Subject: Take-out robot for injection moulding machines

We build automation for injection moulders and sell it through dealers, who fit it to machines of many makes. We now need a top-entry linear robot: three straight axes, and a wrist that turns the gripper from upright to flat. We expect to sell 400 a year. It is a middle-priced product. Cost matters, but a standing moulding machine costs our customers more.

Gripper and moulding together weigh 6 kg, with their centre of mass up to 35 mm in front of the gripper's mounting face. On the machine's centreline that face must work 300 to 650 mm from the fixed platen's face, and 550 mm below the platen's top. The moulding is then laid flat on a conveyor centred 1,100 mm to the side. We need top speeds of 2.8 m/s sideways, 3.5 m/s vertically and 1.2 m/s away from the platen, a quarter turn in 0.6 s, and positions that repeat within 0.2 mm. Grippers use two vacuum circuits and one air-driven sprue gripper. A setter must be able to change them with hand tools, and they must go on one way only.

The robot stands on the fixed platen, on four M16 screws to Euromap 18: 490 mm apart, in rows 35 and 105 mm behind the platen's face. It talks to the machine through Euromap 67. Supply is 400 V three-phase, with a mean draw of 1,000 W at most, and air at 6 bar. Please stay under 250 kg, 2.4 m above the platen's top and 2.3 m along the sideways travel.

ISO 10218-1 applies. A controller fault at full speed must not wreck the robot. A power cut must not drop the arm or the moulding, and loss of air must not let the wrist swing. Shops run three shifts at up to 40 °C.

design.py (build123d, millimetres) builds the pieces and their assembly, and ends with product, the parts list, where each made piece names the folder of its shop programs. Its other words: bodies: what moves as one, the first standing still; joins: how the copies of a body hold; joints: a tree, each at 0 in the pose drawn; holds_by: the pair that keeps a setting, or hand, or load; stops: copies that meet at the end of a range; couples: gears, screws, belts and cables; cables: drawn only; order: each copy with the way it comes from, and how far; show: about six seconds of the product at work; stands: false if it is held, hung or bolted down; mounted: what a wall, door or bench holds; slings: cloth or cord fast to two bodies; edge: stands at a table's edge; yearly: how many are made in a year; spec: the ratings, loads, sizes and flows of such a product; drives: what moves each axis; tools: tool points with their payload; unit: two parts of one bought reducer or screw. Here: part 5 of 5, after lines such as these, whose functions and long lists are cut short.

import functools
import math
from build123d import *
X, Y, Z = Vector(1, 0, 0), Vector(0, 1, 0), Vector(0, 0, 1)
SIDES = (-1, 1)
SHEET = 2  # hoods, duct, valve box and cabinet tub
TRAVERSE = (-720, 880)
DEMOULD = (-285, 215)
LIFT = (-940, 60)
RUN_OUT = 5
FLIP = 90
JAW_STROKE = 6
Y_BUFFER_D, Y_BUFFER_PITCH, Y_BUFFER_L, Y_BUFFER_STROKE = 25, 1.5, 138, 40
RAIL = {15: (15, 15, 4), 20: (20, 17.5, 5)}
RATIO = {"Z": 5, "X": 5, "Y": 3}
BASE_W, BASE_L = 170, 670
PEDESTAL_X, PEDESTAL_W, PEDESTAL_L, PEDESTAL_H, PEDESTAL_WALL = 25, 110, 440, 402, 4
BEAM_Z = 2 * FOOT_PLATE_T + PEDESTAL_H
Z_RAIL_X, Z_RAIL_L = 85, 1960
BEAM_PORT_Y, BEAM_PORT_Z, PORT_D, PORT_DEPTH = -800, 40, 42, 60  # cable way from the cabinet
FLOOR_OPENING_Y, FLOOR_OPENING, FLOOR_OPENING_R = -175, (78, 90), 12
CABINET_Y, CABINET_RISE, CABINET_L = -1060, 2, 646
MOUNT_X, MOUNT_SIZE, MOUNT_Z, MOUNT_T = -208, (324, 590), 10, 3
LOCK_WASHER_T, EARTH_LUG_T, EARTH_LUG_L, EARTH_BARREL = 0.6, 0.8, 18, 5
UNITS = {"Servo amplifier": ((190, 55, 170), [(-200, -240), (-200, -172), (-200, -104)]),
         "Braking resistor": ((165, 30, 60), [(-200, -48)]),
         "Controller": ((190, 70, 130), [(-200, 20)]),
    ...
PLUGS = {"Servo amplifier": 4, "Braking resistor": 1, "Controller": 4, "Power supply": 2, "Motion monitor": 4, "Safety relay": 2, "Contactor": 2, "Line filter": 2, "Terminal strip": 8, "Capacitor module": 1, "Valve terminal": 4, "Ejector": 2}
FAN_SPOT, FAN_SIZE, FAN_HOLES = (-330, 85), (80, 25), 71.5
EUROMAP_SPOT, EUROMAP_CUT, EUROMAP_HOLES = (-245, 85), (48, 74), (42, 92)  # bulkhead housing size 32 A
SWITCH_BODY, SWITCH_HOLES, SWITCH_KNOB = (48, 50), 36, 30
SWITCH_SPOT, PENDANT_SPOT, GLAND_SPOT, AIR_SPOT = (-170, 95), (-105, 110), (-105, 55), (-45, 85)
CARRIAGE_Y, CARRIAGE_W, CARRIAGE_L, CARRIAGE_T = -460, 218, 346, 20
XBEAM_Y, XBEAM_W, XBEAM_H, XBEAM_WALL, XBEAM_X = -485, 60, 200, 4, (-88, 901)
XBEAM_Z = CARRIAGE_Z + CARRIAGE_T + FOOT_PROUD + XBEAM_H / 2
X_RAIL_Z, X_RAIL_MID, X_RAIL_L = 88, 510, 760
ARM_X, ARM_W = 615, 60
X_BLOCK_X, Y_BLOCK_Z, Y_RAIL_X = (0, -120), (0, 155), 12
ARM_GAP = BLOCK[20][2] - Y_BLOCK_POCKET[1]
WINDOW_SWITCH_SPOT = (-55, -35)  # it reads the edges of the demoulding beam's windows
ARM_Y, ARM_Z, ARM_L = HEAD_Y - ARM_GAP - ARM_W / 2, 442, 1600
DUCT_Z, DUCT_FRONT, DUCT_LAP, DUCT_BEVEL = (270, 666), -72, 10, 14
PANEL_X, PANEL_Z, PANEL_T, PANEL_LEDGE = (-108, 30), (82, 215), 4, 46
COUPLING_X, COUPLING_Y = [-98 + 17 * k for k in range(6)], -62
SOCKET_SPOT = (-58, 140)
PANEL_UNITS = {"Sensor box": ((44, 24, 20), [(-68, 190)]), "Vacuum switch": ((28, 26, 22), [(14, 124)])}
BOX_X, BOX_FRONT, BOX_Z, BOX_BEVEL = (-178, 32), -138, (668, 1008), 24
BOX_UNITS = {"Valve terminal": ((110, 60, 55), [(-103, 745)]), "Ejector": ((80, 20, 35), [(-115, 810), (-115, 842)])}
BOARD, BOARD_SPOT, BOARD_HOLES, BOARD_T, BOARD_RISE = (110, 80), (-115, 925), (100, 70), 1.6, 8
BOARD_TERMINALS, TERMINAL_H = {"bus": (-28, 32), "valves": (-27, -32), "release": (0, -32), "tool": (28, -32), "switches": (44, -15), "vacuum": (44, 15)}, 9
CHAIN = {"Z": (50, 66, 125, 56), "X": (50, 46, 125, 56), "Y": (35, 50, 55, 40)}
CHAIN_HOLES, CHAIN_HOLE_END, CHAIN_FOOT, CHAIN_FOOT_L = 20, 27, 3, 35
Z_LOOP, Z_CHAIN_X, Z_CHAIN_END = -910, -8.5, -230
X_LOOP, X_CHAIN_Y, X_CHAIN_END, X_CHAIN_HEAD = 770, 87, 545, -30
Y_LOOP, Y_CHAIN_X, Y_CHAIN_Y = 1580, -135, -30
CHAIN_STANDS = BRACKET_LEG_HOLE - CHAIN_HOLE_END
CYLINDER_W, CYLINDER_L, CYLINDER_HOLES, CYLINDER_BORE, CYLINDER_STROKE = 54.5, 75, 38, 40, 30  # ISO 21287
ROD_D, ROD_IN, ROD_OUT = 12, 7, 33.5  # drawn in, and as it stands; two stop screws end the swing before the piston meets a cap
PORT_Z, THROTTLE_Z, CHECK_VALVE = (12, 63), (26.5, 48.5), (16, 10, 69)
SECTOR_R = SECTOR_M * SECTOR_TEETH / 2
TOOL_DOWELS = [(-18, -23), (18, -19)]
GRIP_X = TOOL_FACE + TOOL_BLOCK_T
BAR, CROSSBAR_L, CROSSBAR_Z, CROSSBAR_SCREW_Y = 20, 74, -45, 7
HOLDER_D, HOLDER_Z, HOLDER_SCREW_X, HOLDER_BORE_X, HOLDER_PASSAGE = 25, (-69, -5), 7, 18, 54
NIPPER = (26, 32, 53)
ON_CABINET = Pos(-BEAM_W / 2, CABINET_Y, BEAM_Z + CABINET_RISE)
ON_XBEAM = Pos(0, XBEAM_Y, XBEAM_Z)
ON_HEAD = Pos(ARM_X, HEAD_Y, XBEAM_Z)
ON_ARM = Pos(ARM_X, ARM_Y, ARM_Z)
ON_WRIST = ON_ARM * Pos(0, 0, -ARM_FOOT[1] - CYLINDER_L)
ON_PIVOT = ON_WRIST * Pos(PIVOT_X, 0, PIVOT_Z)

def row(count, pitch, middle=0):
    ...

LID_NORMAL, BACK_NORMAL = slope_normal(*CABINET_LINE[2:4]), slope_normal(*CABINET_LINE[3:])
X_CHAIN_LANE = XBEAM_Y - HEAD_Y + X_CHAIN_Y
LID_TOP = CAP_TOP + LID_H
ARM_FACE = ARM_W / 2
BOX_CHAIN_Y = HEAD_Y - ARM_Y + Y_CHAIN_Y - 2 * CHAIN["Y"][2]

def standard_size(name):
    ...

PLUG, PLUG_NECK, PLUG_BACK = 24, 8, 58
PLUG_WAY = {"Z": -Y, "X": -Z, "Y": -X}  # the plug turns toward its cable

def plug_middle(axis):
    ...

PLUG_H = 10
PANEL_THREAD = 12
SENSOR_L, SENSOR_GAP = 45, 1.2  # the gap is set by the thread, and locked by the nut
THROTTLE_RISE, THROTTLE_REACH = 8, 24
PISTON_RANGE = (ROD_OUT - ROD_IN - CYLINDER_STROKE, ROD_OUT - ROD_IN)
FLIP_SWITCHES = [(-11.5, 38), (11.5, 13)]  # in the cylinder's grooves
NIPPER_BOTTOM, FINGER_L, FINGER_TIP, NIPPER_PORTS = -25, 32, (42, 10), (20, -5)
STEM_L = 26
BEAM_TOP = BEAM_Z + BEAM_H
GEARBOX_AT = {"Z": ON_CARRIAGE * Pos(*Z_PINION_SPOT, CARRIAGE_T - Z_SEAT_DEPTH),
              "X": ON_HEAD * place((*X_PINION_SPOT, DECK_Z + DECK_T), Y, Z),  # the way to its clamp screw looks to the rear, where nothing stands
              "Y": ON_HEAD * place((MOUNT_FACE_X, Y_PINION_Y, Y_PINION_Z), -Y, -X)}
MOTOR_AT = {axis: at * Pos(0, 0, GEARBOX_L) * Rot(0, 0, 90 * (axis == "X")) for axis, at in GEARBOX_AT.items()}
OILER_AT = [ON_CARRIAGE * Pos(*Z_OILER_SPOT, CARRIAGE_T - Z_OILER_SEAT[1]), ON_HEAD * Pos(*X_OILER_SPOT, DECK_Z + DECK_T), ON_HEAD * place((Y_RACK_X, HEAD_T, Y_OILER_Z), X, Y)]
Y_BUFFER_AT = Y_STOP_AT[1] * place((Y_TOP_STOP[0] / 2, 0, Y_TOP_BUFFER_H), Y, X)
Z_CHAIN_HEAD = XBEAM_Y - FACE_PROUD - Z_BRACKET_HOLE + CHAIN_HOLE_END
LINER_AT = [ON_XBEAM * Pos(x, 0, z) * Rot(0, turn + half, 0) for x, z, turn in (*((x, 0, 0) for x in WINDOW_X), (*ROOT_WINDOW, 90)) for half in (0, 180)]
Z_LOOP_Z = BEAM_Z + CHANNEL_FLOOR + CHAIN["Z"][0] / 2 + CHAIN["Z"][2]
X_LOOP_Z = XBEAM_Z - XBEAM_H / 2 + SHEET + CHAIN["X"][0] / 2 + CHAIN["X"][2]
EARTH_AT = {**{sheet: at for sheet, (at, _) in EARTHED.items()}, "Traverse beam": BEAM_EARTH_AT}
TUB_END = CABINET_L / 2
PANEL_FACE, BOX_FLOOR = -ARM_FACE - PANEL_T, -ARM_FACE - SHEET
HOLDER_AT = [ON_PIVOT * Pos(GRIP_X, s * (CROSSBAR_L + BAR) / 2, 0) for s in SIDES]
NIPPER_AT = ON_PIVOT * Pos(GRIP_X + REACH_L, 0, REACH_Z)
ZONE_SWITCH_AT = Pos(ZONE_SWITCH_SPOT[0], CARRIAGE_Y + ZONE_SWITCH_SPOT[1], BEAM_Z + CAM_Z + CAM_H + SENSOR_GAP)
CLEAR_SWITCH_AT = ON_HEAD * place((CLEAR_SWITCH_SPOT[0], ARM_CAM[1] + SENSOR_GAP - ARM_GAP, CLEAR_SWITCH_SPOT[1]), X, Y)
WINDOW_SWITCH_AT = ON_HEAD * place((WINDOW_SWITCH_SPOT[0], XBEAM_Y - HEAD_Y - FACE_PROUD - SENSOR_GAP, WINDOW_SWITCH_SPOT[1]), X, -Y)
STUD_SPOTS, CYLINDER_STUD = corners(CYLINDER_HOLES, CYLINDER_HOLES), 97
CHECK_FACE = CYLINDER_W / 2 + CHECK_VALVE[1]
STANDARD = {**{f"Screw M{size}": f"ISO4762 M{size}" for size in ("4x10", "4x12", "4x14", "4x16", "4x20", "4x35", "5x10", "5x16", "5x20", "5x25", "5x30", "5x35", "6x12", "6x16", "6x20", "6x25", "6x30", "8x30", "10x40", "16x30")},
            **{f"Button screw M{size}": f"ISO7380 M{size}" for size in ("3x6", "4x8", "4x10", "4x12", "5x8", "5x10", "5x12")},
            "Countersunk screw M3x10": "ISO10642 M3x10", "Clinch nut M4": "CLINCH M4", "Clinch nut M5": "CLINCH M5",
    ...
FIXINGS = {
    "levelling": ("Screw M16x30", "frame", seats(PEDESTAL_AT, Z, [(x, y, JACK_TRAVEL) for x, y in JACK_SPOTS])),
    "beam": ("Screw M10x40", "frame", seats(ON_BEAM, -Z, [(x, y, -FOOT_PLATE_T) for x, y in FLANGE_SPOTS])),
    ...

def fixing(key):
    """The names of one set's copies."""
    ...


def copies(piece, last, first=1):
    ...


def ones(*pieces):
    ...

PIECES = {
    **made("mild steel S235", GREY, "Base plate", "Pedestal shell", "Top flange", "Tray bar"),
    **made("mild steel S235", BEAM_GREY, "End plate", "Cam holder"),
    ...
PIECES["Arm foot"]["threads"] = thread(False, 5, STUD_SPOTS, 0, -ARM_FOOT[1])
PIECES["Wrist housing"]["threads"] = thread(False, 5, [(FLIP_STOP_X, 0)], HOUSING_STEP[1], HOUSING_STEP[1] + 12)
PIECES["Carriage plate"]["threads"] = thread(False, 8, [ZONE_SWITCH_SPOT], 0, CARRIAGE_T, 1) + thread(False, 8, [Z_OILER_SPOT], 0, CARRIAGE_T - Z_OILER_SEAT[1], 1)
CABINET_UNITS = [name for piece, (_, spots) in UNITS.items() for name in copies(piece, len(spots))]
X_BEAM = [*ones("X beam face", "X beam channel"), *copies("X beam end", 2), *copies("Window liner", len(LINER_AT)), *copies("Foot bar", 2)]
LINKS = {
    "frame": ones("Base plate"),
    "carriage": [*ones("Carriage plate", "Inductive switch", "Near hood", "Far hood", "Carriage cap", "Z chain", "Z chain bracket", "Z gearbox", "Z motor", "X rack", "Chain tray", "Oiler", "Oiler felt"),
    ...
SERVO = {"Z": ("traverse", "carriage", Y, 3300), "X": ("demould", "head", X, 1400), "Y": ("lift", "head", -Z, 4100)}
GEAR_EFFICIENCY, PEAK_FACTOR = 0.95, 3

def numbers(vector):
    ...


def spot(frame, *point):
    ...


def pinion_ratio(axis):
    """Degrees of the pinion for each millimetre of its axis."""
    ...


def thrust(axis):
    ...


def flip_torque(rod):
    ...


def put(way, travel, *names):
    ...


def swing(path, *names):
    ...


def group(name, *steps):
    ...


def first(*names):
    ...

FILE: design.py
def fit(*keys):
    """Steps that put in these sets of fasteners, each along its own axis."""
    steps = []
    for key in keys:
        ways = [tuple(numbers(Plane(at).z_dir)) for at in FIXINGS[key][2]]
        travel = sum(standard_size(STANDARD[FIXINGS[key][0]])) + 2
        steps += [put(way, travel, *(name for name, w in zip(fixing(key), ways) if w == way)) for way in dict.fromkeys(ways)]
    return steps


def gearing(axis):
    """Gearbox into its seat, then the pinion on its shaft."""
    up = Plane(GEARBOX_AT[axis]).z_dir
    return [put(up, 60, *ones(f"{axis} gearbox", f"{axis} gearbox input", f"{axis} gearbox output")), *fit(f"{axis} gearbox"),
            put(-up, 45, f"{axis} pinion-1"), put(-up, 15, f"End washer-{'ZXY'.index(axis) + 1}"), *fit(f"{axis} pinion")]


def motoring(axis):
    return [put(Plane(GEARBOX_AT[axis]).z_dir, 45, *ones(f"{axis} motor", f"{axis} rotor")), *fit(f"{axis} motor"), put(Plane(GEARBOX_AT[axis]).y_dir, 50, *fixing(f"{axis} clamp"))]


def pressed(piece, *keys):
    """A sheet with its clinch parts, as a group."""
    return group(piece, first(f"{piece}-1"), *fit(*keys))


def earthing(piece):
    """The washer, lug and nut or screw on a piece's earth point."""
    n, up = list(EARTH_AT).index(piece) + 1, Plane(EARTH_AT[piece]).z_dir
    return [put(up, 200, name) for name in (f"Lock washer-{n}", f"Earth lug-{n}", *fixing(f"{piece} earth"))]


def earthed(sheet, *keys, welded=()):
    """A sheet with what is welded to it, its clinch parts and its earth point."""
    return group(sheet, first(f"{sheet}-1"), *welded, *fit(*keys, f"{sheet} stud"), *earthing(sheet))


def oiling(n):
    return put(Plane(OILER_AT[n - 1]).z_dir, 40, f"Oiler-{n}", f"Oiler felt-{n}")


def threaded(name):
    return {"put": [name], "in_place": "threaded"}


ORDER = [
    first("Base plate-1"), put(Z, 30, "Pedestal shell-1"), put(-X, 60, "Pedestal shell-2"), put(Z, 30, "Top flange-1"), *fit("levelling"),
    group("beam", first("Traverse beam-1"), put(Y, 900, *copies("Slot nut", 8)), put(Z, 100, "Floor grommet-1")), put(Z, 30, "@beam"), *fit("beam"),
    put(Z, 30, *copies("Z rail", 2)), *fit("Z rails"), put(Z, 30, "Z rack-1"), *fit("Z rack"), put(Y, 1300, *copies("Ball block 20", 4)),
    group("near end", first("End plate-1"), put(-Y, 20, "Cam holder-1")), put(-Y, 40, "@near end"), put(Y, 40, "End plate-2"), *fit("end plates"),
    put(Z, 80, "Zone cam-1"), put(-X, 20, "Cam clamp-1"), *fit("zone cam"),

    group("carriage", first("Carriage plate-1"), *fit("X beam dowels"), put(-Y, 45, "Z buffer-1"), put(Y, 45, "Z buffer-2"), oiling(1), *gearing("Z"), put(-Z, 50, "Inductive switch-1"), *fit("zone switch")), put(Z, 60, "@carriage"), *fit("Z blocks"),
    group("X beam", first("X beam channel-1"), put(-Y, 20, "X beam face-1"), *(put(-Y, 70, *copies("Window liner", len(LINER_AT))[half::2]) for half in (0, 1)), put(-X, 20, "X beam end-1"), put(X, 20, "X beam end-2"), put(-Y, 20, "Foot bar-1"), put(Y, 20, "Foot bar-2"),
          put(-Y, 20, *copies("X rail", 2)), *fit("X rails"), put(Z, 20, "X rack-1"), *fit("X rack"), put(-Z, 20, *copies("Tray bar", 2)), *fit("tray bars")),
    put(Z, 200, "@X beam"), *fit("X beam"), *motoring("Z"),
    put(-Y, 30, *copies("X stop", 2)), *fit("X stops"), put(X, 15, "Buffer-1"), put(-X, 15, "Buffer-2"), put(X, 460, *copies("Ball block 15", 4)),
    pressed("Chain tray", "tray nuts"), put(Z, 40, "@Chain tray"), *fit("tray"), put(-Y, 20, "Z chain bracket-1"), *fit("carriage bracket"),

    group("head plate", first("Head plate-1"), *fit("X block dowels"), put(-Y, 20, *copies("Ball block 20", 6, 5)), *fit("Y blocks"), put(Y, 20, "Dog-1"), *fit("dog"), put(-Y, 20, "Y dog-1"), *fit("Y dog"), put(-Y, 50, "Inductive switch-2"), *fit("clear switch"),
          put(-Y, 50, "Inductive switch-3"), *fit("window switch"), oiling(3), put(Z, 20, "Striker-1"), *fit("striker")),
    put(-Y, 40, "@head plate"), *fit("X blocks"),
    group("arm", first("Arm-1"), put(-Z, 20, "Arm foot-1"), put(Y, 20, "Y rail-1"), *fit("Y rail"), put(Y, 20, "Y rack-1"), put(-Y, 75, *fixing("Y rack")), put(Y, 20, "Arm cam-1"), *fit("arm cam"), put(Z, 15, "Arm plug-1")),
    # the arm hangs on the service pin until its drive is in
    put(Z, 560, "@arm"), put(Y, 15, "Y stop-1"), pressed("Y top stop", "Y top stop dowels"), put(Y, 15, "@Y top stop"), *fit("Y stop", "Y top stop"), put(Z, 15, "Buffer-3"),
    put(Z, 140, *ones("Y buffer", "Y buffer rod")), put(Z, 100, "Y buffer nut-1"),
    group("deck", first("Drive deck-1"), *gearing("X"), *motoring("X")), put(Y, 70, "@deck"), *fit("deck dowels", "deck"), oiling(2),
    group("Y drive", first("Y mount-1"), *gearing("Y"), *motoring("Y")), swing([Y * 8, Z * 110], "@Y drive"), *fit("Y mount"),

    *fit("studs"), group("cylinder", first("Flip cylinder-1", "Flip piston-1"), put(-Z, 20, "Wrist rack-1"), put(Y, 15, "Check valve-1"), put(Y, 15, *copies("Hollow screw", 2), *copies("Throttle", 2))), put(-Z, 105, "@cylinder"),
    group("housing", first("Wrist housing-1"), put(-Y, 25, "Bush-1"), put(Y, 25, "Bush-2"), *fit("flip stop", "flip stop nut")), put(-Z, 90, "@housing"),
    *(swing([Z * -8, Y * math.copysign(25, y)], name) for name, (_, y) in zip(fixing("wrist nuts"), STUD_SPOTS)),
    group("flip plate", first("Flip plate-1"), *fit("tool dowels", "sector dowels", "flip pin"), put(-X, 20, "Sector-1"), *fit("flip plate")), put(X, 40, "@flip plate"), put(Y, 65, "Pivot pin-1"),
    *fit("upright stop", "upright stop lock"),
    group("tool block", first("Tool block-1"), put(X, 20, "Reach bar-1"), *fit("reach bar")), put(X, 20, "@tool block"), *fit("tool block"),
    put(X, 60, "Crossbar-1"), *fit("crossbar"), put(-Y, 20, "Cup holder-1"), put(Y, 20, "Cup holder-2"), *fit("cup holders"), put(Z, 15, *copies("Cup fitting", 2)),
    put(-Z, 20, "Cup stem-1", "Suction cup-1"), put(-Z, 20, "Cup stem-2", "Suction cup-2"), put(X, 20, "Sprue gripper-1", "Sprue gripper jaw-1"), *fit("nipper"),

    earthed("Cabinet tub", "tub standoffs", "tub lock nuts", "tub socket nuts", welded=[put(Z, 70, "Cabinet rail-1")]), put(-X, 30, "@Cabinet tub"), *fit("tub", "cabinet rail"),
    *earthing("Traverse beam"), put(-X, 60, "Port sleeve-1"),
    earthed("Mounting plate", "unit nuts"), put(Z, 200, "@Mounting plate"), *fit("mounting plate"), swing([Y * -35, Z * 200], "Main switch-1"), *fit("main switch"),
    put(Y, 20, *ones("Pendant socket", "Mains gland", "Air unit")), put(-Y, 20, *copies("Lock nut", 3)), put(Y, 30, "Machine socket-1"), *fit("machine socket"), put(-Y, 20, "Fan-1"), put(Y, 20, "Dust filter-1"), *fit("fan"),
    put(Z, 200, *CABINET_UNITS), *fit("units"),
    # the clinch parts go into the hood after its back is welded in and both are coated; here they come first
    group("cabinet hood", pressed("Cabinet hood", "cabinet hood nuts"), first("@Cabinet hood"), earthed("Cabinet back", "cabinet back nuts"), put(-X, 100, "@Cabinet back"),
          earthed("Cabinet lid"), put(LID_NORMAL, 60, "@Cabinet lid"), *fit("cabinet lid")),
    put(Z, 120, "@cabinet hood"), *fit("cabinet hood"),

    threaded("Z chain-1"), *fit("Z chain fixed", "chain on carriage"),
    pressed("Near hood", "near hood nuts"), swing([Y * -20, Z * 330], "@Near hood"), pressed("Far hood", "far hood nuts"), swing([Y * 20, Z * 330], "@Far hood"), *fit("hoods"), put(Z, 70, "Carriage cap-1"), *fit("carriage cap"),
    pressed("Head front", "head front nuts"), swing([X * 4, Z * 400], "@Head front"), *fit("head front"), threaded("X chain-1"), *fit("X chain fixed", "X chain moving"),
    put(-Y, 15, *copies("Spacer", 2)), pressed("Head side", "head side nuts"), put(-Y, 250, "@Head side"), *fit("head side"),
    pressed("Head cap", "head cap standoffs"), swing([Z * 150, Y * 150], "@Head cap"), *fit("head cap"), pressed("Head lid", "head lid nuts"), put(Z, 105, "@Head lid"), *fit("head lid"), put(Z, 20, "Grommet-1"), put(Z, 20, "Chain bracket-1"), *fit("head bracket"),

    group("service panel", first("Service panel-1"), put(-Z, 20, *copies("Hose coupling", 6)), put(-Y, 20, "Tool socket-1"), put(Y, 20, "Lock nut-4"), put(-Y, 20, "Sensor box-1"), *fit("sensor box")),
    put(-Y, 30, "@service panel"), *fit("service panel"), put(-Y, 60, "Vacuum switch-1"), *fit("vacuum switch"),
    group("valve box", first("Valve box-1"), *fit("valve box nuts", "board standoffs"), put(Z, 20, "Grommet-2"), put(-Z, 20, "Grommet-3"), put(-Y, 120, "Valve terminal-1", *copies("Ejector", 2), "IO board-1"), *fit("valves", "board"), put(Z, 20, "Chain bracket-2"), *fit("arm bracket")),
    put(-Y, 30, "@valve box"), *fit("valve box"), threaded("Y chain-1"), *fit("chain on head", "chain on arm"),
    put(-Y, 60, "Duct-1"), *fit("duct"), put(-Y, 120, "Valve cover-1"), *fit("valve cover"),
]

# ---------------------------------------------------------------- Cables and hoses

ORANGE, BLUE, BLACK, LIGHT, EARTH = "#e8761e plastic", "#4f7fd0 plastic", "black rubber", "grey plastic", "#b5c92c plastic"
BEND = 4  # diameters, where there is room


def on(body, frame, *points):
    """Corners of a cable's way on one link; a fourth number is the radius of the bend."""
    return [(body, (frame * Pos(*tuple(p)[:3])).position, tuple(p)[3:]) for p in points]


def cable(d, finish, way):
    """A cable along its corners, each rounded as far as its legs allow."""
    points = [p for _, p, _ in way]
    legs = [b - a for a, b in zip(points, points[1:])]
    turns = [0, *(a.get_angle(b) for a, b in zip(legs, legs[1:])), 0]
    wanted = [(radius[0] if radius else BEND * d) * math.tan(math.radians(turn / 2)) for (*_, radius), turn in zip(way, turns)]
    room = [min(1, leg.length / max(a + b, 1e-6)) for leg, a, b in zip(legs, wanted, wanted[1:])]
    stations = [(way[0][0], points[0], legs[0])]
    for k in range(1, len(legs)):
        before, after, reach, steps = legs[k - 1].normalized(), legs[k].normalized(), wanted[k] * min(room[k - 1:k + 1]), math.ceil(turns[k] / 31)
        if turns[k] < 0.1:
            stations.append((way[k][0], points[k], after))
            continue
        start, about = points[k] - before * reach, Axis((0, 0, 0), before.cross(after))
        spoke = before.cross(about.direction) * (reach / math.tan(math.radians(turns[k] / 2)))
        stations += [(way[k][0], start - spoke + spoke.rotate(about, turns[k] * n / steps), before.rotate(about, turns[k] * n / steps)) for n in range(steps + 1)]
    stations.append((way[-1][0], points[-1], legs[-1]))
    stations = [a for a, b in zip(stations, stations[1:]) if (a[1] - b[1]).length > 1] + stations[-1:]
    return {"d": d, "finish": finish, "through": [[body, [round(v, 2) for v in p], numbers(heading.normalized())] for body, p, heading in stations]}


def plug(name, number, shift=0, copy=0):
    """The mouth of a unit's plug on the mounting plate, in the cabinet's coordinates."""
    (length, _, height), spots = UNITS[name]
    x, y = spots[copy]
    return x + row(PLUGS[name], length / PLUGS[name])[number] + shift, y, MOUNT_Z + MOUNT_T + height + PLUG_H


def jumper(d, finish, a, b, rise=0):
    top = max(a[2], b[2]) + BEND * d + rise
    return cable(d, finish, on("frame", ON_CABINET, a, (*a[:2], top), (*b[:2], top), b))


def from_wall(d, finish, spot, depth, b, rise=0):
    """From the back of a socket in the cabinet's far wall to a plug."""
    (x, z), y, top = spot, TUB_END - depth, b[2] + BEND * d + rise
    return cable(d, finish, on("frame", ON_CABINET, (x, y, z), (x, y - BEND * d, z), (x, y - BEND * d, top), (*b[:2], top), b))


def earth_wire(piece, number, rise, *slack):
    """From an earth terminal of the strip into the barrel of a ring lug; slack lets the hood be lifted and set aside."""
    (x, y, z), level, back = plug("Terminal strip", number), LOCK_WASHER_T + EARTH_BARREL / 2 + 0.2, -EARTH_LUG_L - 12
    return cable(3, EARTH, on("frame", ON_CABINET, (x, y, z), (x, y, z + 12), *slack) + on("frame", EARTH_AT[piece], (0, back, rise), (0, back, level), (0, -EARTH_LUG_L, level)))


# Each line's diameter, its place in the beam's port, its lanes in the traverse and the demoulding chain, and its level: over the shelf in the traverse chain's lower run, or under it
LINES = {"Z motor": (11, (11.5, -6), -16, None, 9.5), "Y motor": (11, (0, -6), 0, 7, 9.5), "X motor": (11, (-11.5, -6), 16, -7, 9.5),
         "bus": (7, (11.5, 5), -14, 10, -8), "air": (8, (2.5, 5.5), -2, 0, -8), "clear": (4, (-5, 5), 8, -10, -8), "zone": (4, (-11, 5), 15, None, -8), "window": (4, (-16.5, 5), 21, -10, -13)}
PORT = (BEAM_PORT_Y - CABINET_Y, BEAM_PORT_Z - CABINET_RISE)
CHAMBER_Z, TURN_Y, RAMP_X = 23, FLOOR_OPENING_Y + 28, (65, 118)
HERE = Pos()


def in_port(line):
    return tuple(a + b for a, b in zip(PORT, LINES[line][1]))


def upper_run(line, y):
    """A point in line with the traverse chain's upper run."""
    _, _, lane, _, level = LINES[line]
    return Z_CHAIN_X + lane, y, Z_LOOP_Z + CHAIN["Z"][2] - level


def to_carriage(line):
    """Through the port, along the beam's chamber, up through its floor and round the traverse chain."""
    _, (y, z), lane, _, level = LINES[line]
    x, y, z, radius, floor = Z_CHAIN_X + lane, BEAM_PORT_Y + y, BEAM_Z + BEAM_PORT_Z + z, CHAIN["Z"][2] - level, BEAM_Z + CHAMBER_Z - level
    turn = (Z_LOOP_Z - radius - floor) / 2
    return (on("frame", HERE, (x, y, z), (x, y + 320, z), (x, y + 460, floor), *((x, TURN_Y + level, floor + k * turn, turn) for k in (0, 2)),
               *((x, Z_LOOP - radius, Z_LOOP_Z + s * radius, radius) for s in SIDES)) + on("carriage", HERE, upper_run(line, Z_CHAIN_HEAD - 5)))


def to_head(line):
    """On through the beam's root window, down to the tray and round the demoulding chain."""
    d, _, _, across, level = LINES[line]
    (x, y, z), radius, (top, foot) = upper_run(line, XBEAM_Y + X_CHAIN_Y + across), CHAIN["X"][2] + level, (a - 0.6 * level for a in RAMP_X)
    return (to_carriage(line) + on("carriage", HERE, (x, y, z, 3 * d), (top, y, z, 3 * d), (foot, y, X_LOOP_Z - radius, 3 * d), *((X_LOOP + radius, y, X_LOOP_Z + s * radius, radius) for s in SIDES))
            + on("head", ON_HEAD, in_head(line, X_CHAIN_HEAD + CHAIN_HOLE_END)))


def in_head(line, x):
    across, level = LINES[line][3:]
    return x, X_CHAIN_LANE + across, X_LOOP_Z - XBEAM_Z + CHAIN["X"][2] + level


def to_arm(line, behind, beside, lane):
    """On round the demoulding gearbox, over the vertical motor, through the lid and round the vertical chain."""
    (_, _, z), x, radius = in_head(line, 0), Y_CHAIN_X + lane, CHAIN["Y"][2]
    return (to_head(line) + on("head", ON_HEAD, in_head(line, -38), (-85, behind, z), (beside, behind, z), (beside, 84, z), (beside, 84, 236), (beside, 40, 236), (x, Y_CHAIN_Y, 236), (x, Y_CHAIN_Y, LID_TOP + CHAIN_STANDS))
            + on("arm", ON_ARM, *((x, BOX_CHAIN_Y + k * radius, Y_LOOP - ARM_Z + radius, radius) for k in (2, 0))))


def from_amplifier(axis, lane):
    (x, y, z), (port_y, port_z) = plug("Servo amplifier", 3, copy="ZXY".index(axis)), in_port(f"{axis} motor")
    return on("frame", ON_CABINET, (x, y, z), (x, y, z + 45), (lane, y, z + 45), (lane, y, port_z), (lane, port_y, port_z))


def from_unit(line, start, rise):
    (x, y, z), (port_y, port_z) = start, in_port(line)
    return on("frame", ON_CABINET, start, (x, y, z + rise), (-26, port_y, z + rise), (-26, port_y, port_z))


def to_motor(axis, link, lead):
    return on(link, MOTOR_AT[axis], *(plug_middle(axis) + PLUG_WAY[axis] * (PLUG / 2 + PLUG_NECK + s) for s in (lead, 0)))


def box_plug(name, number, copy=0):
    (length, _, height), spots = BOX_UNITS[name]
    x, z = spots[copy]
    return x + row(PLUGS[name], length / PLUGS[name])[number], BOX_FLOOR - height - PLUG_H, z


def terminal(name):
    x, z = BOARD_TERMINALS[name]
    return BOARD_SPOT[0] + x, -ARM_FACE - BOARD_RISE - BOARD_T - TERMINAL_H, BOARD_SPOT[1] + z


def box_jumper(d, finish, a, b, y):
    return cable(d, finish, on("arm", ON_ARM, a, (a[0], y, a[2]), (b[0], y, b[2]), b))


DUCT_LANES = row(6, 7)


def supply_hose(k, start):
    """From the right-hand end of a valve or ejector down the duct to its coupling."""
    x, y, lane = COUPLING_X[k], COUPLING_Y + 2, DUCT_LANES[k]
    return cable(6, BLUE, on("arm", ON_ARM, start, (lane, start[1], start[2]), (lane, y, BOX_Z[0] + 8), (lane, y, DUCT_Z[0] - 12 - 22 * k), (x, COUPLING_Y, PANEL_Z[0] + 30 + 45 * (k < 2) + 20 * (k == 0)), (x, COUPLING_Y, PANEL_Z[0] + 12)))


def signal_lead(d, name, lane, *end):
    x, y, z = terminal(name)
    return cable(d, BLACK, on("arm", ON_ARM, (x, y, z), (x, y - BEND * d, z), (lane, y - BEND * d, z), (lane, -45, z - 70), (lane, -45, BOX_Z[0] - 20), (lane, -43, DUCT_Z[0] - 8), *end))


def from_coupling(k, drop):
    return on("arm", ON_ARM, (COUPLING_X[k], COUPLING_Y, PANEL_Z[0] - 16), (COUPLING_X[k], COUPLING_Y, *drop))


def cup_hose(n, *way):
    """From its coupling to the fitting of a cup; the last stretch hangs free, and follows the flip and the holder's swivel."""
    hose = cable(6, "white plastic", from_coupling(1 + n, (30,)) + on("arm", ON_ARM, *way))
    hose["through"].append([f"cup {n}", spot(HOLDER_AT[n - 1], HOLDER_BORE_X, 0, HOLDER_Z[1] + 14), numbers(-Z)])
    return hose


def switch_lead(k, start, low):
    """From the sensor box to an end switch of the flip; it crosses to the rail's side below where the head's cover comes down."""
    x, z = FLIP_SWITCHES[k]
    return cable(2.5, BLACK, on("arm", ON_ARM, (-90, -43, start), (-114 - 4 * k, -43, start), (-114 - 4 * k, -43, 60))
                 + on("arm", ON_WRIST, (-84 - 4 * k, 29, low + 20), (-40, 29, low), (x, 29, low), (x, CYLINDER_W / 2 + 0.5, z)))


VALVE_END, EJECTOR_END = (BOX_UNITS[name][1][0][0] + BOX_UNITS[name][0][0] / 2 for name in BOX_UNITS)
WALL_IN, SWITCH_Y = TUB_END - PANEL_THREAD, TUB_END - 41

# Supply rails
#   400 V three-phase, 1.5 A (6 A fuses): mains gland, main switch, terminal strip, line filter, contactor, the three amplifiers; the power supply taps it ahead of the contactor
#   560 V DC link, 15 A peak an axis: shared by the amplifiers, with the 150 ohm braking resistor
#   24 V, 5 A from the power supply, and for 0.5 s after a power cut from the capacitor module: controller 1 A, amplifiers 0.9 A, three brakes 1.3 A, safety relay and contactor 0.4 A, motion monitor with its switches 0.3 A, IO board with its switches 0.3 A, fan 0.1 A
#   24 V for the valves, 0.3 A: from the safety relay's contacts, on a core of its own in the bus cable
#   5 V, 0.1 A on the IO board, from its own regulator; air 6 bar from the filter and regulator
# Loads and inputs
#   Z, X and Y motor (2.9, 0.9 and 2.9 A lasting, three times that at peak) and their encoders: amplifiers 1, 2 and 3, an orange hybrid cable each, 4 x 1 mm2 with brake and encoder pairs
#   Brakes: each amplifier's brake output, in its motor's cable. Without power they close and the amplifiers short the windings; they also hold the axes in transport
#   Stop button and enabling switch of the hand terminal, stop and guard contacts of the moulding machine: two channels each to the safety relay,
#     which takes torque off the amplifiers through the motion monitor, drops the contactor and cuts the valves' 24 V
#   Motion monitor: reads each encoder by a lead from its amplifier, apart from the controller. Its two outputs feed the amplifiers' torque-off and brake inputs,
#     so that no fault of controller or amplifier brings an axis to a buffer faster than this bears. It has the brakes tested at each start
#   Zone, window and arm-clear switches: inputs of the motion monitor, a 4 mm lead each; it checks the Z, X and Y encoder at their edges, and passes them on to the controller
#   Pressure switch: controller input; fan: power supply
#   Flip valve (two coils), sprue gripper's valve (two coils), two ejector valves and the ejectors' two release valves: the IO board's eight outputs; a 4 mm tube leads each ejector's vacuum to its switch.
#     With its coils dead nothing starts or lets go: the flip's hoses vent and the check valve holds the piston, the gripper's valve stays as it is, and the ejectors run on. Without air their check valves hold the vacuum
#   Earth: from the terminal strip to a stud on tub, mounting plate, hood and lid, and to a screw in the beam, which lies on the pedestal's bare milled face; the links by the motor cables' earth cores
#   Flip end switches (by the sensor box), vacuum switch and gripper socket: inputs of the IO board, which the bus cable feeds
CABLES = [
    cable(8, BLACK, on("frame", ON_CABINET, (GLAND_SPOT[0], TUB_END + 60, GLAND_SPOT[1]), (GLAND_SPOT[0], SWITCH_Y, GLAND_SPOT[1]), (SWITCH_SPOT[0], SWITCH_Y, 38), (SWITCH_SPOT[0], SWITCH_Y, SWITCH_SPOT[1] - SWITCH_BODY[0] / 2))),
    jumper(7, BLACK, (SWITCH_SPOT[0], SWITCH_Y, SWITCH_SPOT[1] + SWITCH_BODY[0] / 2), plug("Terminal strip", 4)),
    jumper(7, BLACK, plug("Terminal strip", 5), plug("Line filter", 0, 12)),
    jumper(7, BLACK, plug("Line filter", 1), plug("Contactor", 0, 6)),
    jumper(7, BLACK, plug("Contactor", 1), plug("Servo amplifier", 2, 8, 2), 12),
    *(jumper(7, BLACK, plug("Servo amplifier", 2, -8, k + 1), plug("Servo amplifier", 2, 8, k)) for k in (0, 1)),
    jumper(6, BLACK, plug("Servo amplifier", 1, 10, 2), plug("Braking resistor", 0)),
    jumper(5, BLACK, plug("Line filter", 0, -14), plug("Power supply", 0, -10), 14),
    earth_wire("Mounting plate", 7, 67), earth_wire("Cabinet tub", 0, 78, (-285, 235, 86), (-72, 235, 86)), earth_wire("Traverse beam", 6, 40, (-173, 243, 94), (-60, 243, 94)),
    earth_wire("Cabinet back", 1, 25, (-272, 250, 150), (-325, 230, 170), (-325, -60, 200), (-300, -60, 235)),
    earth_wire("Cabinet lid", 2, 25, (-246, 250, 150), (-280, 240, 250), (-280, -60, 280), (-245, -60, 310)),
    jumper(4, LIGHT, plug("Power supply", 1, 10), plug("Controller", 1)),
    jumper(4, LIGHT, plug("Power supply", 1, -18), plug("Capacitor module", 0)),
    jumper(4, LIGHT, plug("Power supply", 1, -10), plug("Safety relay", 1, 12)),
    jumper(5, LIGHT, plug("Controller", 0), plug("Servo amplifier", 0, 8, 2)),
    jumper(4, LIGHT, plug("Power supply", 1), plug("Motion monitor", 0, -4), 7),
    jumper(4, LIGHT, plug("Safety relay", 1, -12), plug("Motion monitor", 0, 4), 4),
    jumper(4, LIGHT, plug("Motion monitor", 1, -4), plug("Servo amplifier", 1, -2, 2), 16),
    jumper(4, LIGHT, plug("Motion monitor", 1, 4), plug("Controller", 3, -12)),
    *(jumper(4, LIGHT, plug("Servo amplifier", 3, -12, k), plug("Motion monitor", 2, 6 - 6 * k), 52 - 6 * k) for k in range(3)),
    *(jumper(5, LIGHT, plug("Servo amplifier", n, -10, k + 1), plug("Servo amplifier", n, 8, k)) for k in (0, 1) for n in (0, 1)),
    jumper(3, LIGHT, plug("Safety relay", 1), plug("Contactor", 0, -6), 10),
    jumper(3, LIGHT, plug("Safety relay", 0, 14), plug("Controller", 1, 12), 12),
    *(from_wall(2, finish, (FAN_SPOT[0] + 1.5 * s, FAN_SPOT[1]), SHEET + FAN_SIZE[1], plug("Power supply", 0, 10 + 1.5 * s), 4) for s, finish in zip(SIDES, ("red plastic", BLACK))),
    from_wall(4, LIGHT, (EUROMAP_SPOT[0] - 8, EUROMAP_SPOT[1] + 10), 22, plug("Safety relay", 0, -8), 10),
    from_wall(6, LIGHT, (EUROMAP_SPOT[0] + 8, EUROMAP_SPOT[1] + 10), 22, plug("Controller", 2, -10), 30),
    from_wall(4, LIGHT, (PENDANT_SPOT[0] - 4, PENDANT_SPOT[1]), PANEL_THREAD, plug("Safety relay", 0, 8), 22),
    from_wall(4, LIGHT, (PENDANT_SPOT[0] + 4, PENDANT_SPOT[1]), PANEL_THREAD, plug("Controller", 2), 24),
    from_wall(3, LIGHT, (AIR_SPOT[0], AIR_SPOT[1] + 7), PANEL_THREAD, plug("Controller", 2, 10), 75),

    cable(11, ORANGE, from_amplifier("Z", -61) + to_carriage("Z motor") + on("carriage", HERE, upper_run("Z motor", XBEAM_Y + XBEAM_W)) + to_motor("Z", "carriage", 20)),
    cable(11, ORANGE, from_amplifier("X", -37) + to_head("X motor") + on("head", ON_HEAD, in_head("X motor", -38)) + to_motor("X", "head", 77)),
    cable(11, ORANGE, from_amplifier("Y", -49) + to_head("Y motor") + on("head", ON_HEAD, in_head("Y motor", -40), (-100, 152, 185)) + to_motor("Y", "head", 72)),
    cable(4, BLACK, from_unit("zone", plug("Motion monitor", 3), 43) + to_carriage("zone")
          + on("carriage", Pos(upper_run("zone", Z_CHAIN_HEAD)), (0, 16, 0), (24, 16, 0), (24, -72, 0)) + on("carriage", ZONE_SWITCH_AT, (0, 0, SENSOR_L + 40), (0, 0, SENSOR_L))),
    cable(4, BLACK, from_unit("clear", plug("Motion monitor", 3, -6), 53) + to_head("clear")
          + on("head", ON_HEAD, in_head("clear", -36), (-80, 141, 154), (-178, 141, 154), (-178, 110, 130), (-178, -12, 130), (-157, -12, 90), (-157, -12, -42), (-110, -12, -42), (-110, 30, -42), (-60, 34, -58))
          + on("head", CLEAR_SWITCH_AT, (0, 0, SENSOR_L + 14), (0, 0, SENSOR_L))),
    cable(4, BLACK, from_unit("window", plug("Motion monitor", 3, 6), 33) + to_head("window")
          + on("head", ON_HEAD, in_head("window", -36), (-80, 146, 149), (-184, 146, 149), (-184, 115, 130), (-184, -22, 130), (-150, -22, 90), (-150, -22, WINDOW_SWITCH_SPOT[1]))
          + on("head", WINDOW_SWITCH_AT, (0, 0, SENSOR_L + 17), (0, 0, SENSOR_L))),
    cable(7, BLACK, from_unit("bus", plug("Controller", 3, 10), 50) + to_arm("bus", 156, -166, -8) + on("arm", ON_ARM, (terminal("bus")[0], BOX_CHAIN_Y, terminal("bus")[2]), terminal("bus"))),
    cable(8, BLUE, on("frame", ON_CABINET, (AIR_SPOT[0], WALL_IN, AIR_SPOT[1]), (AIR_SPOT[0], WALL_IN - 14, AIR_SPOT[1]), (AIR_SPOT[0], *in_port("air"))) + to_arm("air", 146, -155, 5)
          + on("arm", ON_ARM, (Y_CHAIN_X + 5, BOX_CHAIN_Y, 992), (-156, -126, 900), (box_plug("Valve terminal", 0)[0], -126, box_plug("Valve terminal", 0)[2]), box_plug("Valve terminal", 0))),

    box_jumper(5, BLACK, terminal("valves"), box_plug("Valve terminal", 1), -126),
    # to the release valves, between the ejectors' plugs
    *(box_jumper(3, BLACK, (x + 6 * k - 3, y, z), (a, BOX_FLOOR - BOX_UNITS["Ejector"][0][2], b), 14 * k - 105)
      for x, y, z in [terminal("release")] for k, (a, b) in enumerate(BOX_UNITS["Ejector"][1])),
    *(box_jumper(4, BLUE, box_plug("Valve terminal", 2 + k), box_plug("Ejector", 0, k), -112 - 8 * k) for k in (0, 1)),
    *(supply_hose(k, (VALVE_END, -60, 722 + 8 * k)) for k in (0, 1)),
    *(supply_hose(2 + k, (EJECTOR_END, -60, z)) for k, (_, z) in enumerate(BOX_UNITS["Ejector"][1])),
    *(supply_hose(4 + k, (VALVE_END, -72, 752 + 8 * k)) for k in (0, 1)),
    *(cable(4, BLUE, on("arm", ON_ARM, (x, y, z), (x, y - 16, z), (lane, y - 16, z), (lane, -52, z - 35), (lane, -52, PANEL_UNITS["Vacuum switch"][1][0][1] + 14)))
      for k, lane in enumerate((15, 9)) for x, y, z in [box_plug("Ejector", 1, k)]),
    signal_lead(6, "tool", -12, (-12, -43, 245), (-12, -50, 220), (-12, -50, SOCKET_SPOT[1]), (SOCKET_SPOT[0] + 17.6, -50, SOCKET_SPOT[1])),
    signal_lead(4, "switches", -3, (-3, -43, 190), (-46, -43, 190)),
    signal_lead(4, "vacuum", 14, (14, -43, 138)),
    switch_lead(0, 186, 14), switch_lead(1, 194, -6),

    *(cable(6, BLUE, from_coupling(k, (-140 + 14 * k, 130)) + on("wrist", NIPPER_AT, (NIPPER[0] / 2 - 5, -85, z - 8, 40), (NIPPER[0] / 2 - 5, -NIPPER[1] / 2 - 9, z))) for k, z in enumerate(NIPPER_PORTS[::-1])),
    cup_hose(1, (-100, -46, -20), (-92, -47, -85), (-35, -47, -85)), cup_hose(2, (-80, -10, -20), (-72, 52, -85), (-35, 52, -85)),
    *(cable(6, finish, from_coupling(4 + k, (40 - 8 * k,)) + on("arm", ON_ARM, (-56 - 8 * k, -48, -5 - 20 * k)) + on("arm", ON_WRIST, *((x, CHECK_FACE + THROTTLE_RISE, z) for x in (-56 - 8 * k, -THROTTLE_REACH))))
      for k, (z, finish) in enumerate(zip(THROTTLE_Z[::-1], (BLUE, "white plastic")))),
]

product = {
    "name": "Linear robot for injection moulding machines, 6 kg",
    "yearly": 400,
    "pieces": PIECES,
    "bodies": {body: names + [name for key, entry in FIXINGS.items() if entry[1] == body for name in fixing(key)] for body, names in LINKS.items()},
    "joins": [
        # MAG fillet welds on the pedestal, the cam holder and the cabinet's rail, TIG on the arm's foot, laser welds on the demoulding beam, spot welds on the cabinet's hood
        *([shell, plate, "weld"] for shell in copies("Pedestal shell", 2) for plate in ones("Base plate", "Top flange")), [*copies("Pedestal shell", 2), "weld"],
        ["Cam holder-1", "End plate-1", "weld"], ["Arm foot-1", "Arm-1", "weld"], ["Cabinet back-1", "Cabinet hood-1", "weld"], ["Cabinet rail-1", "Cabinet tub-1", "weld"],
        *([name, "X beam channel-1", "weld"] for name in X_BEAM if name not in ("X beam channel-1", "Foot bar-1")),
        *([name, "X beam face-1", "weld"] for name in X_BEAM[2:-1]),
        *([name, entry[3], "press"] for key, entry in FIXINGS.items() if entry[3:] for name in fixing(key)),
        *([bush, "Wrist housing-1", "press"] for bush in copies("Bush", 2)), ["Pivot pin-1", "Sector-1", "press"], ["Arm plug-1", "Arm-1", "press"], ["Port sleeve-1", "Traverse beam-1", "press"],
        *([f"{axis} rotor-1", f"{axis} gearbox input-1", "clamp"] for axis in SERVO),
    ],
    "joints": [
        {"name": "traverse", "type": "slide", "on": "frame", "moves": "carriage", "at": [Z_RAIL_X, CARRIAGE_Y, BEAM_TOP + RAIL[20][1] / 2], "axis": [0, 1, 0], "range": list(TRAVERSE)},
        {"name": "demould", "type": "slide", "on": "carriage", "moves": "head", "at": spot(ON_XBEAM, ARM_X + X_BLOCK_X[1] / 2, -RAIL[15][1] / 2, X_RAIL_Z), "axis": [1, 0, 0], "range": list(DEMOULD)},
        {"name": "lift", "type": "slide", "on": "head", "moves": "arm", "at": spot(ON_HEAD, Y_RAIL_X, RAIL[20][1] / 2 - ARM_GAP, sum(Y_BLOCK_Z) / 2), "axis": [0, 0, 1], "range": list(LIFT)},
        {"name": "flip", "type": "hinge", "on": "arm", "moves": "wrist", "at": spot(ON_PIVOT), "axis": [0, 1, 0], "range": [0, FLIP]},
        {"name": "piston", "type": "slide", "on": "arm", "moves": "piston", "at": spot(ON_WRIST), "axis": [0, 0, 1], "range": list(PISTON_RANGE)},
        {"name": "grip", "type": "slide", "on": "wrist", "moves": "jaw", "at": spot(NIPPER_AT, NIPPER[0] / 2, 0, NIPPER_BOTTOM + 6), "axis": [0, 1, 0], "range": [0, JAW_STROKE]},
        {"name": "buffer", "type": "slide", "on": "arm", "moves": "buffer rod", "at": spot(Y_BUFFER_AT), "axis": [0, 0, 1], "range": [0, Y_BUFFER_STROKE]},
        # set by hand to suit the moulding
        *({"name": f"cup {n}", "type": "hinge", "on": "wrist", "moves": f"cup {n}", "at": spot(at, HOLDER_SCREW_X, 0, CROSSBAR_Z), "axis": [0, 1, 0], "holds_by": [screw, f"Cup holder-{n}"]}
          for n, (at, screw) in enumerate(zip(HOLDER_AT, fixing("cup holders")), 1)),
        *({"name": f"{axis} {part}", "type": "hinge", "on": link, "moves": f"{axis} {part}", "at": spot(at[axis]), "axis": numbers(Plane(at[axis]).z_dir)} for axis, (_, link, *_) in SERVO.items() for part, at in (("pinion", GEARBOX_AT), ("rotor", MOTOR_AT))),
    ],
    "stops": [
        *({"joint": joint, "at": end + s * RUN_OUT, "between": pair} for joint, ends, pairs in (
            ("traverse", TRAVERSE, (["Z buffer-1", "End plate-1"], ["Z buffer-2", "End plate-2"])),
            ("demould", DEMOULD, (["Dog-1", "Buffer-1"], ["Dog-1", "Buffer-2"])),
            ("lift", LIFT, (["Y buffer rod-1", "Striker-1"], ["Buffer-3", "Y dog-1"]))) for s, end, pair in zip(SIDES, ends, pairs)),
        {"joint": "flip", "at": 0, "between": [*fixing("upright stop"), "Wrist housing-1"]}, {"joint": "flip", "at": FLIP, "between": fixing("flip pin") + fixing("flip stop")},
        *({"joint": "piston", "at": at, "between": ones("Flip piston", "Flip cylinder")} for at in PISTON_RANGE),
        *({"joint": "buffer", "at": at, "between": ones("Y buffer rod", "Y buffer")} for at in (0, Y_BUFFER_STROKE)),
        *({"joint": "grip", "at": at, "between": ones("Sprue gripper jaw", "Sprue gripper")} for at in (0, JAW_STROKE)),
    ],
    "couples": [
        *({"follows": f"{axis} pinion", "drive": joint, "ratio": pinion_ratio(axis), "between": ones(f"{axis} pinion", f"{axis} rack")} for axis, (joint, *_) in SERVO.items()),
        *({"follows": f"{axis} rotor", "drive": f"{axis} pinion", "ratio": RATIO[axis], "between": ones(f"{axis} gearbox input", f"{axis} gearbox output"), "unit": True} for axis in SERVO),
        {"follows": "piston", "drive": "flip", "ratio": math.radians(SECTOR_R), "between": ones("Wrist rack", "Sector")},
    ],
    "drives": [
        *({"joint": joint, "by": ones(f"{axis} motor", f"{axis} rotor"), "rated": thrust(axis), "peak": PEAK_FACTOR * thrust(axis), "speed": speed, "brake": True} for axis, (joint, _, _, speed) in SERVO.items()),
        {"joint": "flip", "by": ones("Flip cylinder", "Flip piston"), "rated": flip_torque(ROD_D), "peak": flip_torque(0), "speed": 180},
        {"joint": "grip", "by": ones("Sprue gripper", "Sprue gripper jaw"), "rated": 60, "peak": 60, "speed": 100},
    ],
    "tools": [{"on": "Flip plate-1", "at": spot(ON_PIVOT, GRIP_X + HOLDER_BORE_X, 0, TOOL_DOWELS[0][1]), "payload_kg": 6}],
    "slings": [["Z chain-1", "frame", "carriage"], ["X chain-1", "carriage", "head"], ["Y chain-1", "head", "arm"]],
    "cables": CABLES,
    "order": ORDER,
    "show": [
        # the cups are set to face the mould's moving half; the tool goes in upright, takes the moulding off the ejectors, and lies flat to set it down
        {"move": {"traverse": 586, "lift": 50, "demould": -180, "cup 1": -90, "cup 2": -90}, "seconds": 0.8},
        {"move": {"lift": -620}, "seconds": 0.6},
        {"move": {"demould": 120}, "seconds": 0.4},
        {"move": {"grip": JAW_STROKE}, "seconds": 0.2},
        {"move": {"demould": -80}, "seconds": 0.4},
        {"move": {"lift": 50}, "seconds": 0.7},
        {"move": {"traverse": -600, "flip": FLIP}, "seconds": 1.1},
        {"move": {"lift": -330}, "seconds": 0.6},
        {"move": {"grip": 0}, "seconds": 0.2},
        {"move": {"lift": 0, "traverse": 0, "demould": 0, "flip": 0}, "seconds": 0.9},
    ],
    "stands": False,
    "mounted": ["Base plate-1"],  # levelled on its four screws, shimmed and bolted to the platen; it works inside the machine's interlocked guard
    "edge": [1, 0, PEDESTAL_X + BASE_W / 2],  # the platen's face; the arm dips past it into the open mould
    "spec": {"grams": 205000, "volts": 400, "watts": 1000,
             "flows": [{"of": "air", "bar": 0.8, "in": spot(at, HOLDER_BORE_X, 0, HOLDER_Z[0] - STEM_L - 12), "out": spot(at, HOLDER_BORE_X, 0, HOLDER_Z[1] + 6), "bore": 2} for at in HOLDER_AT]},
}
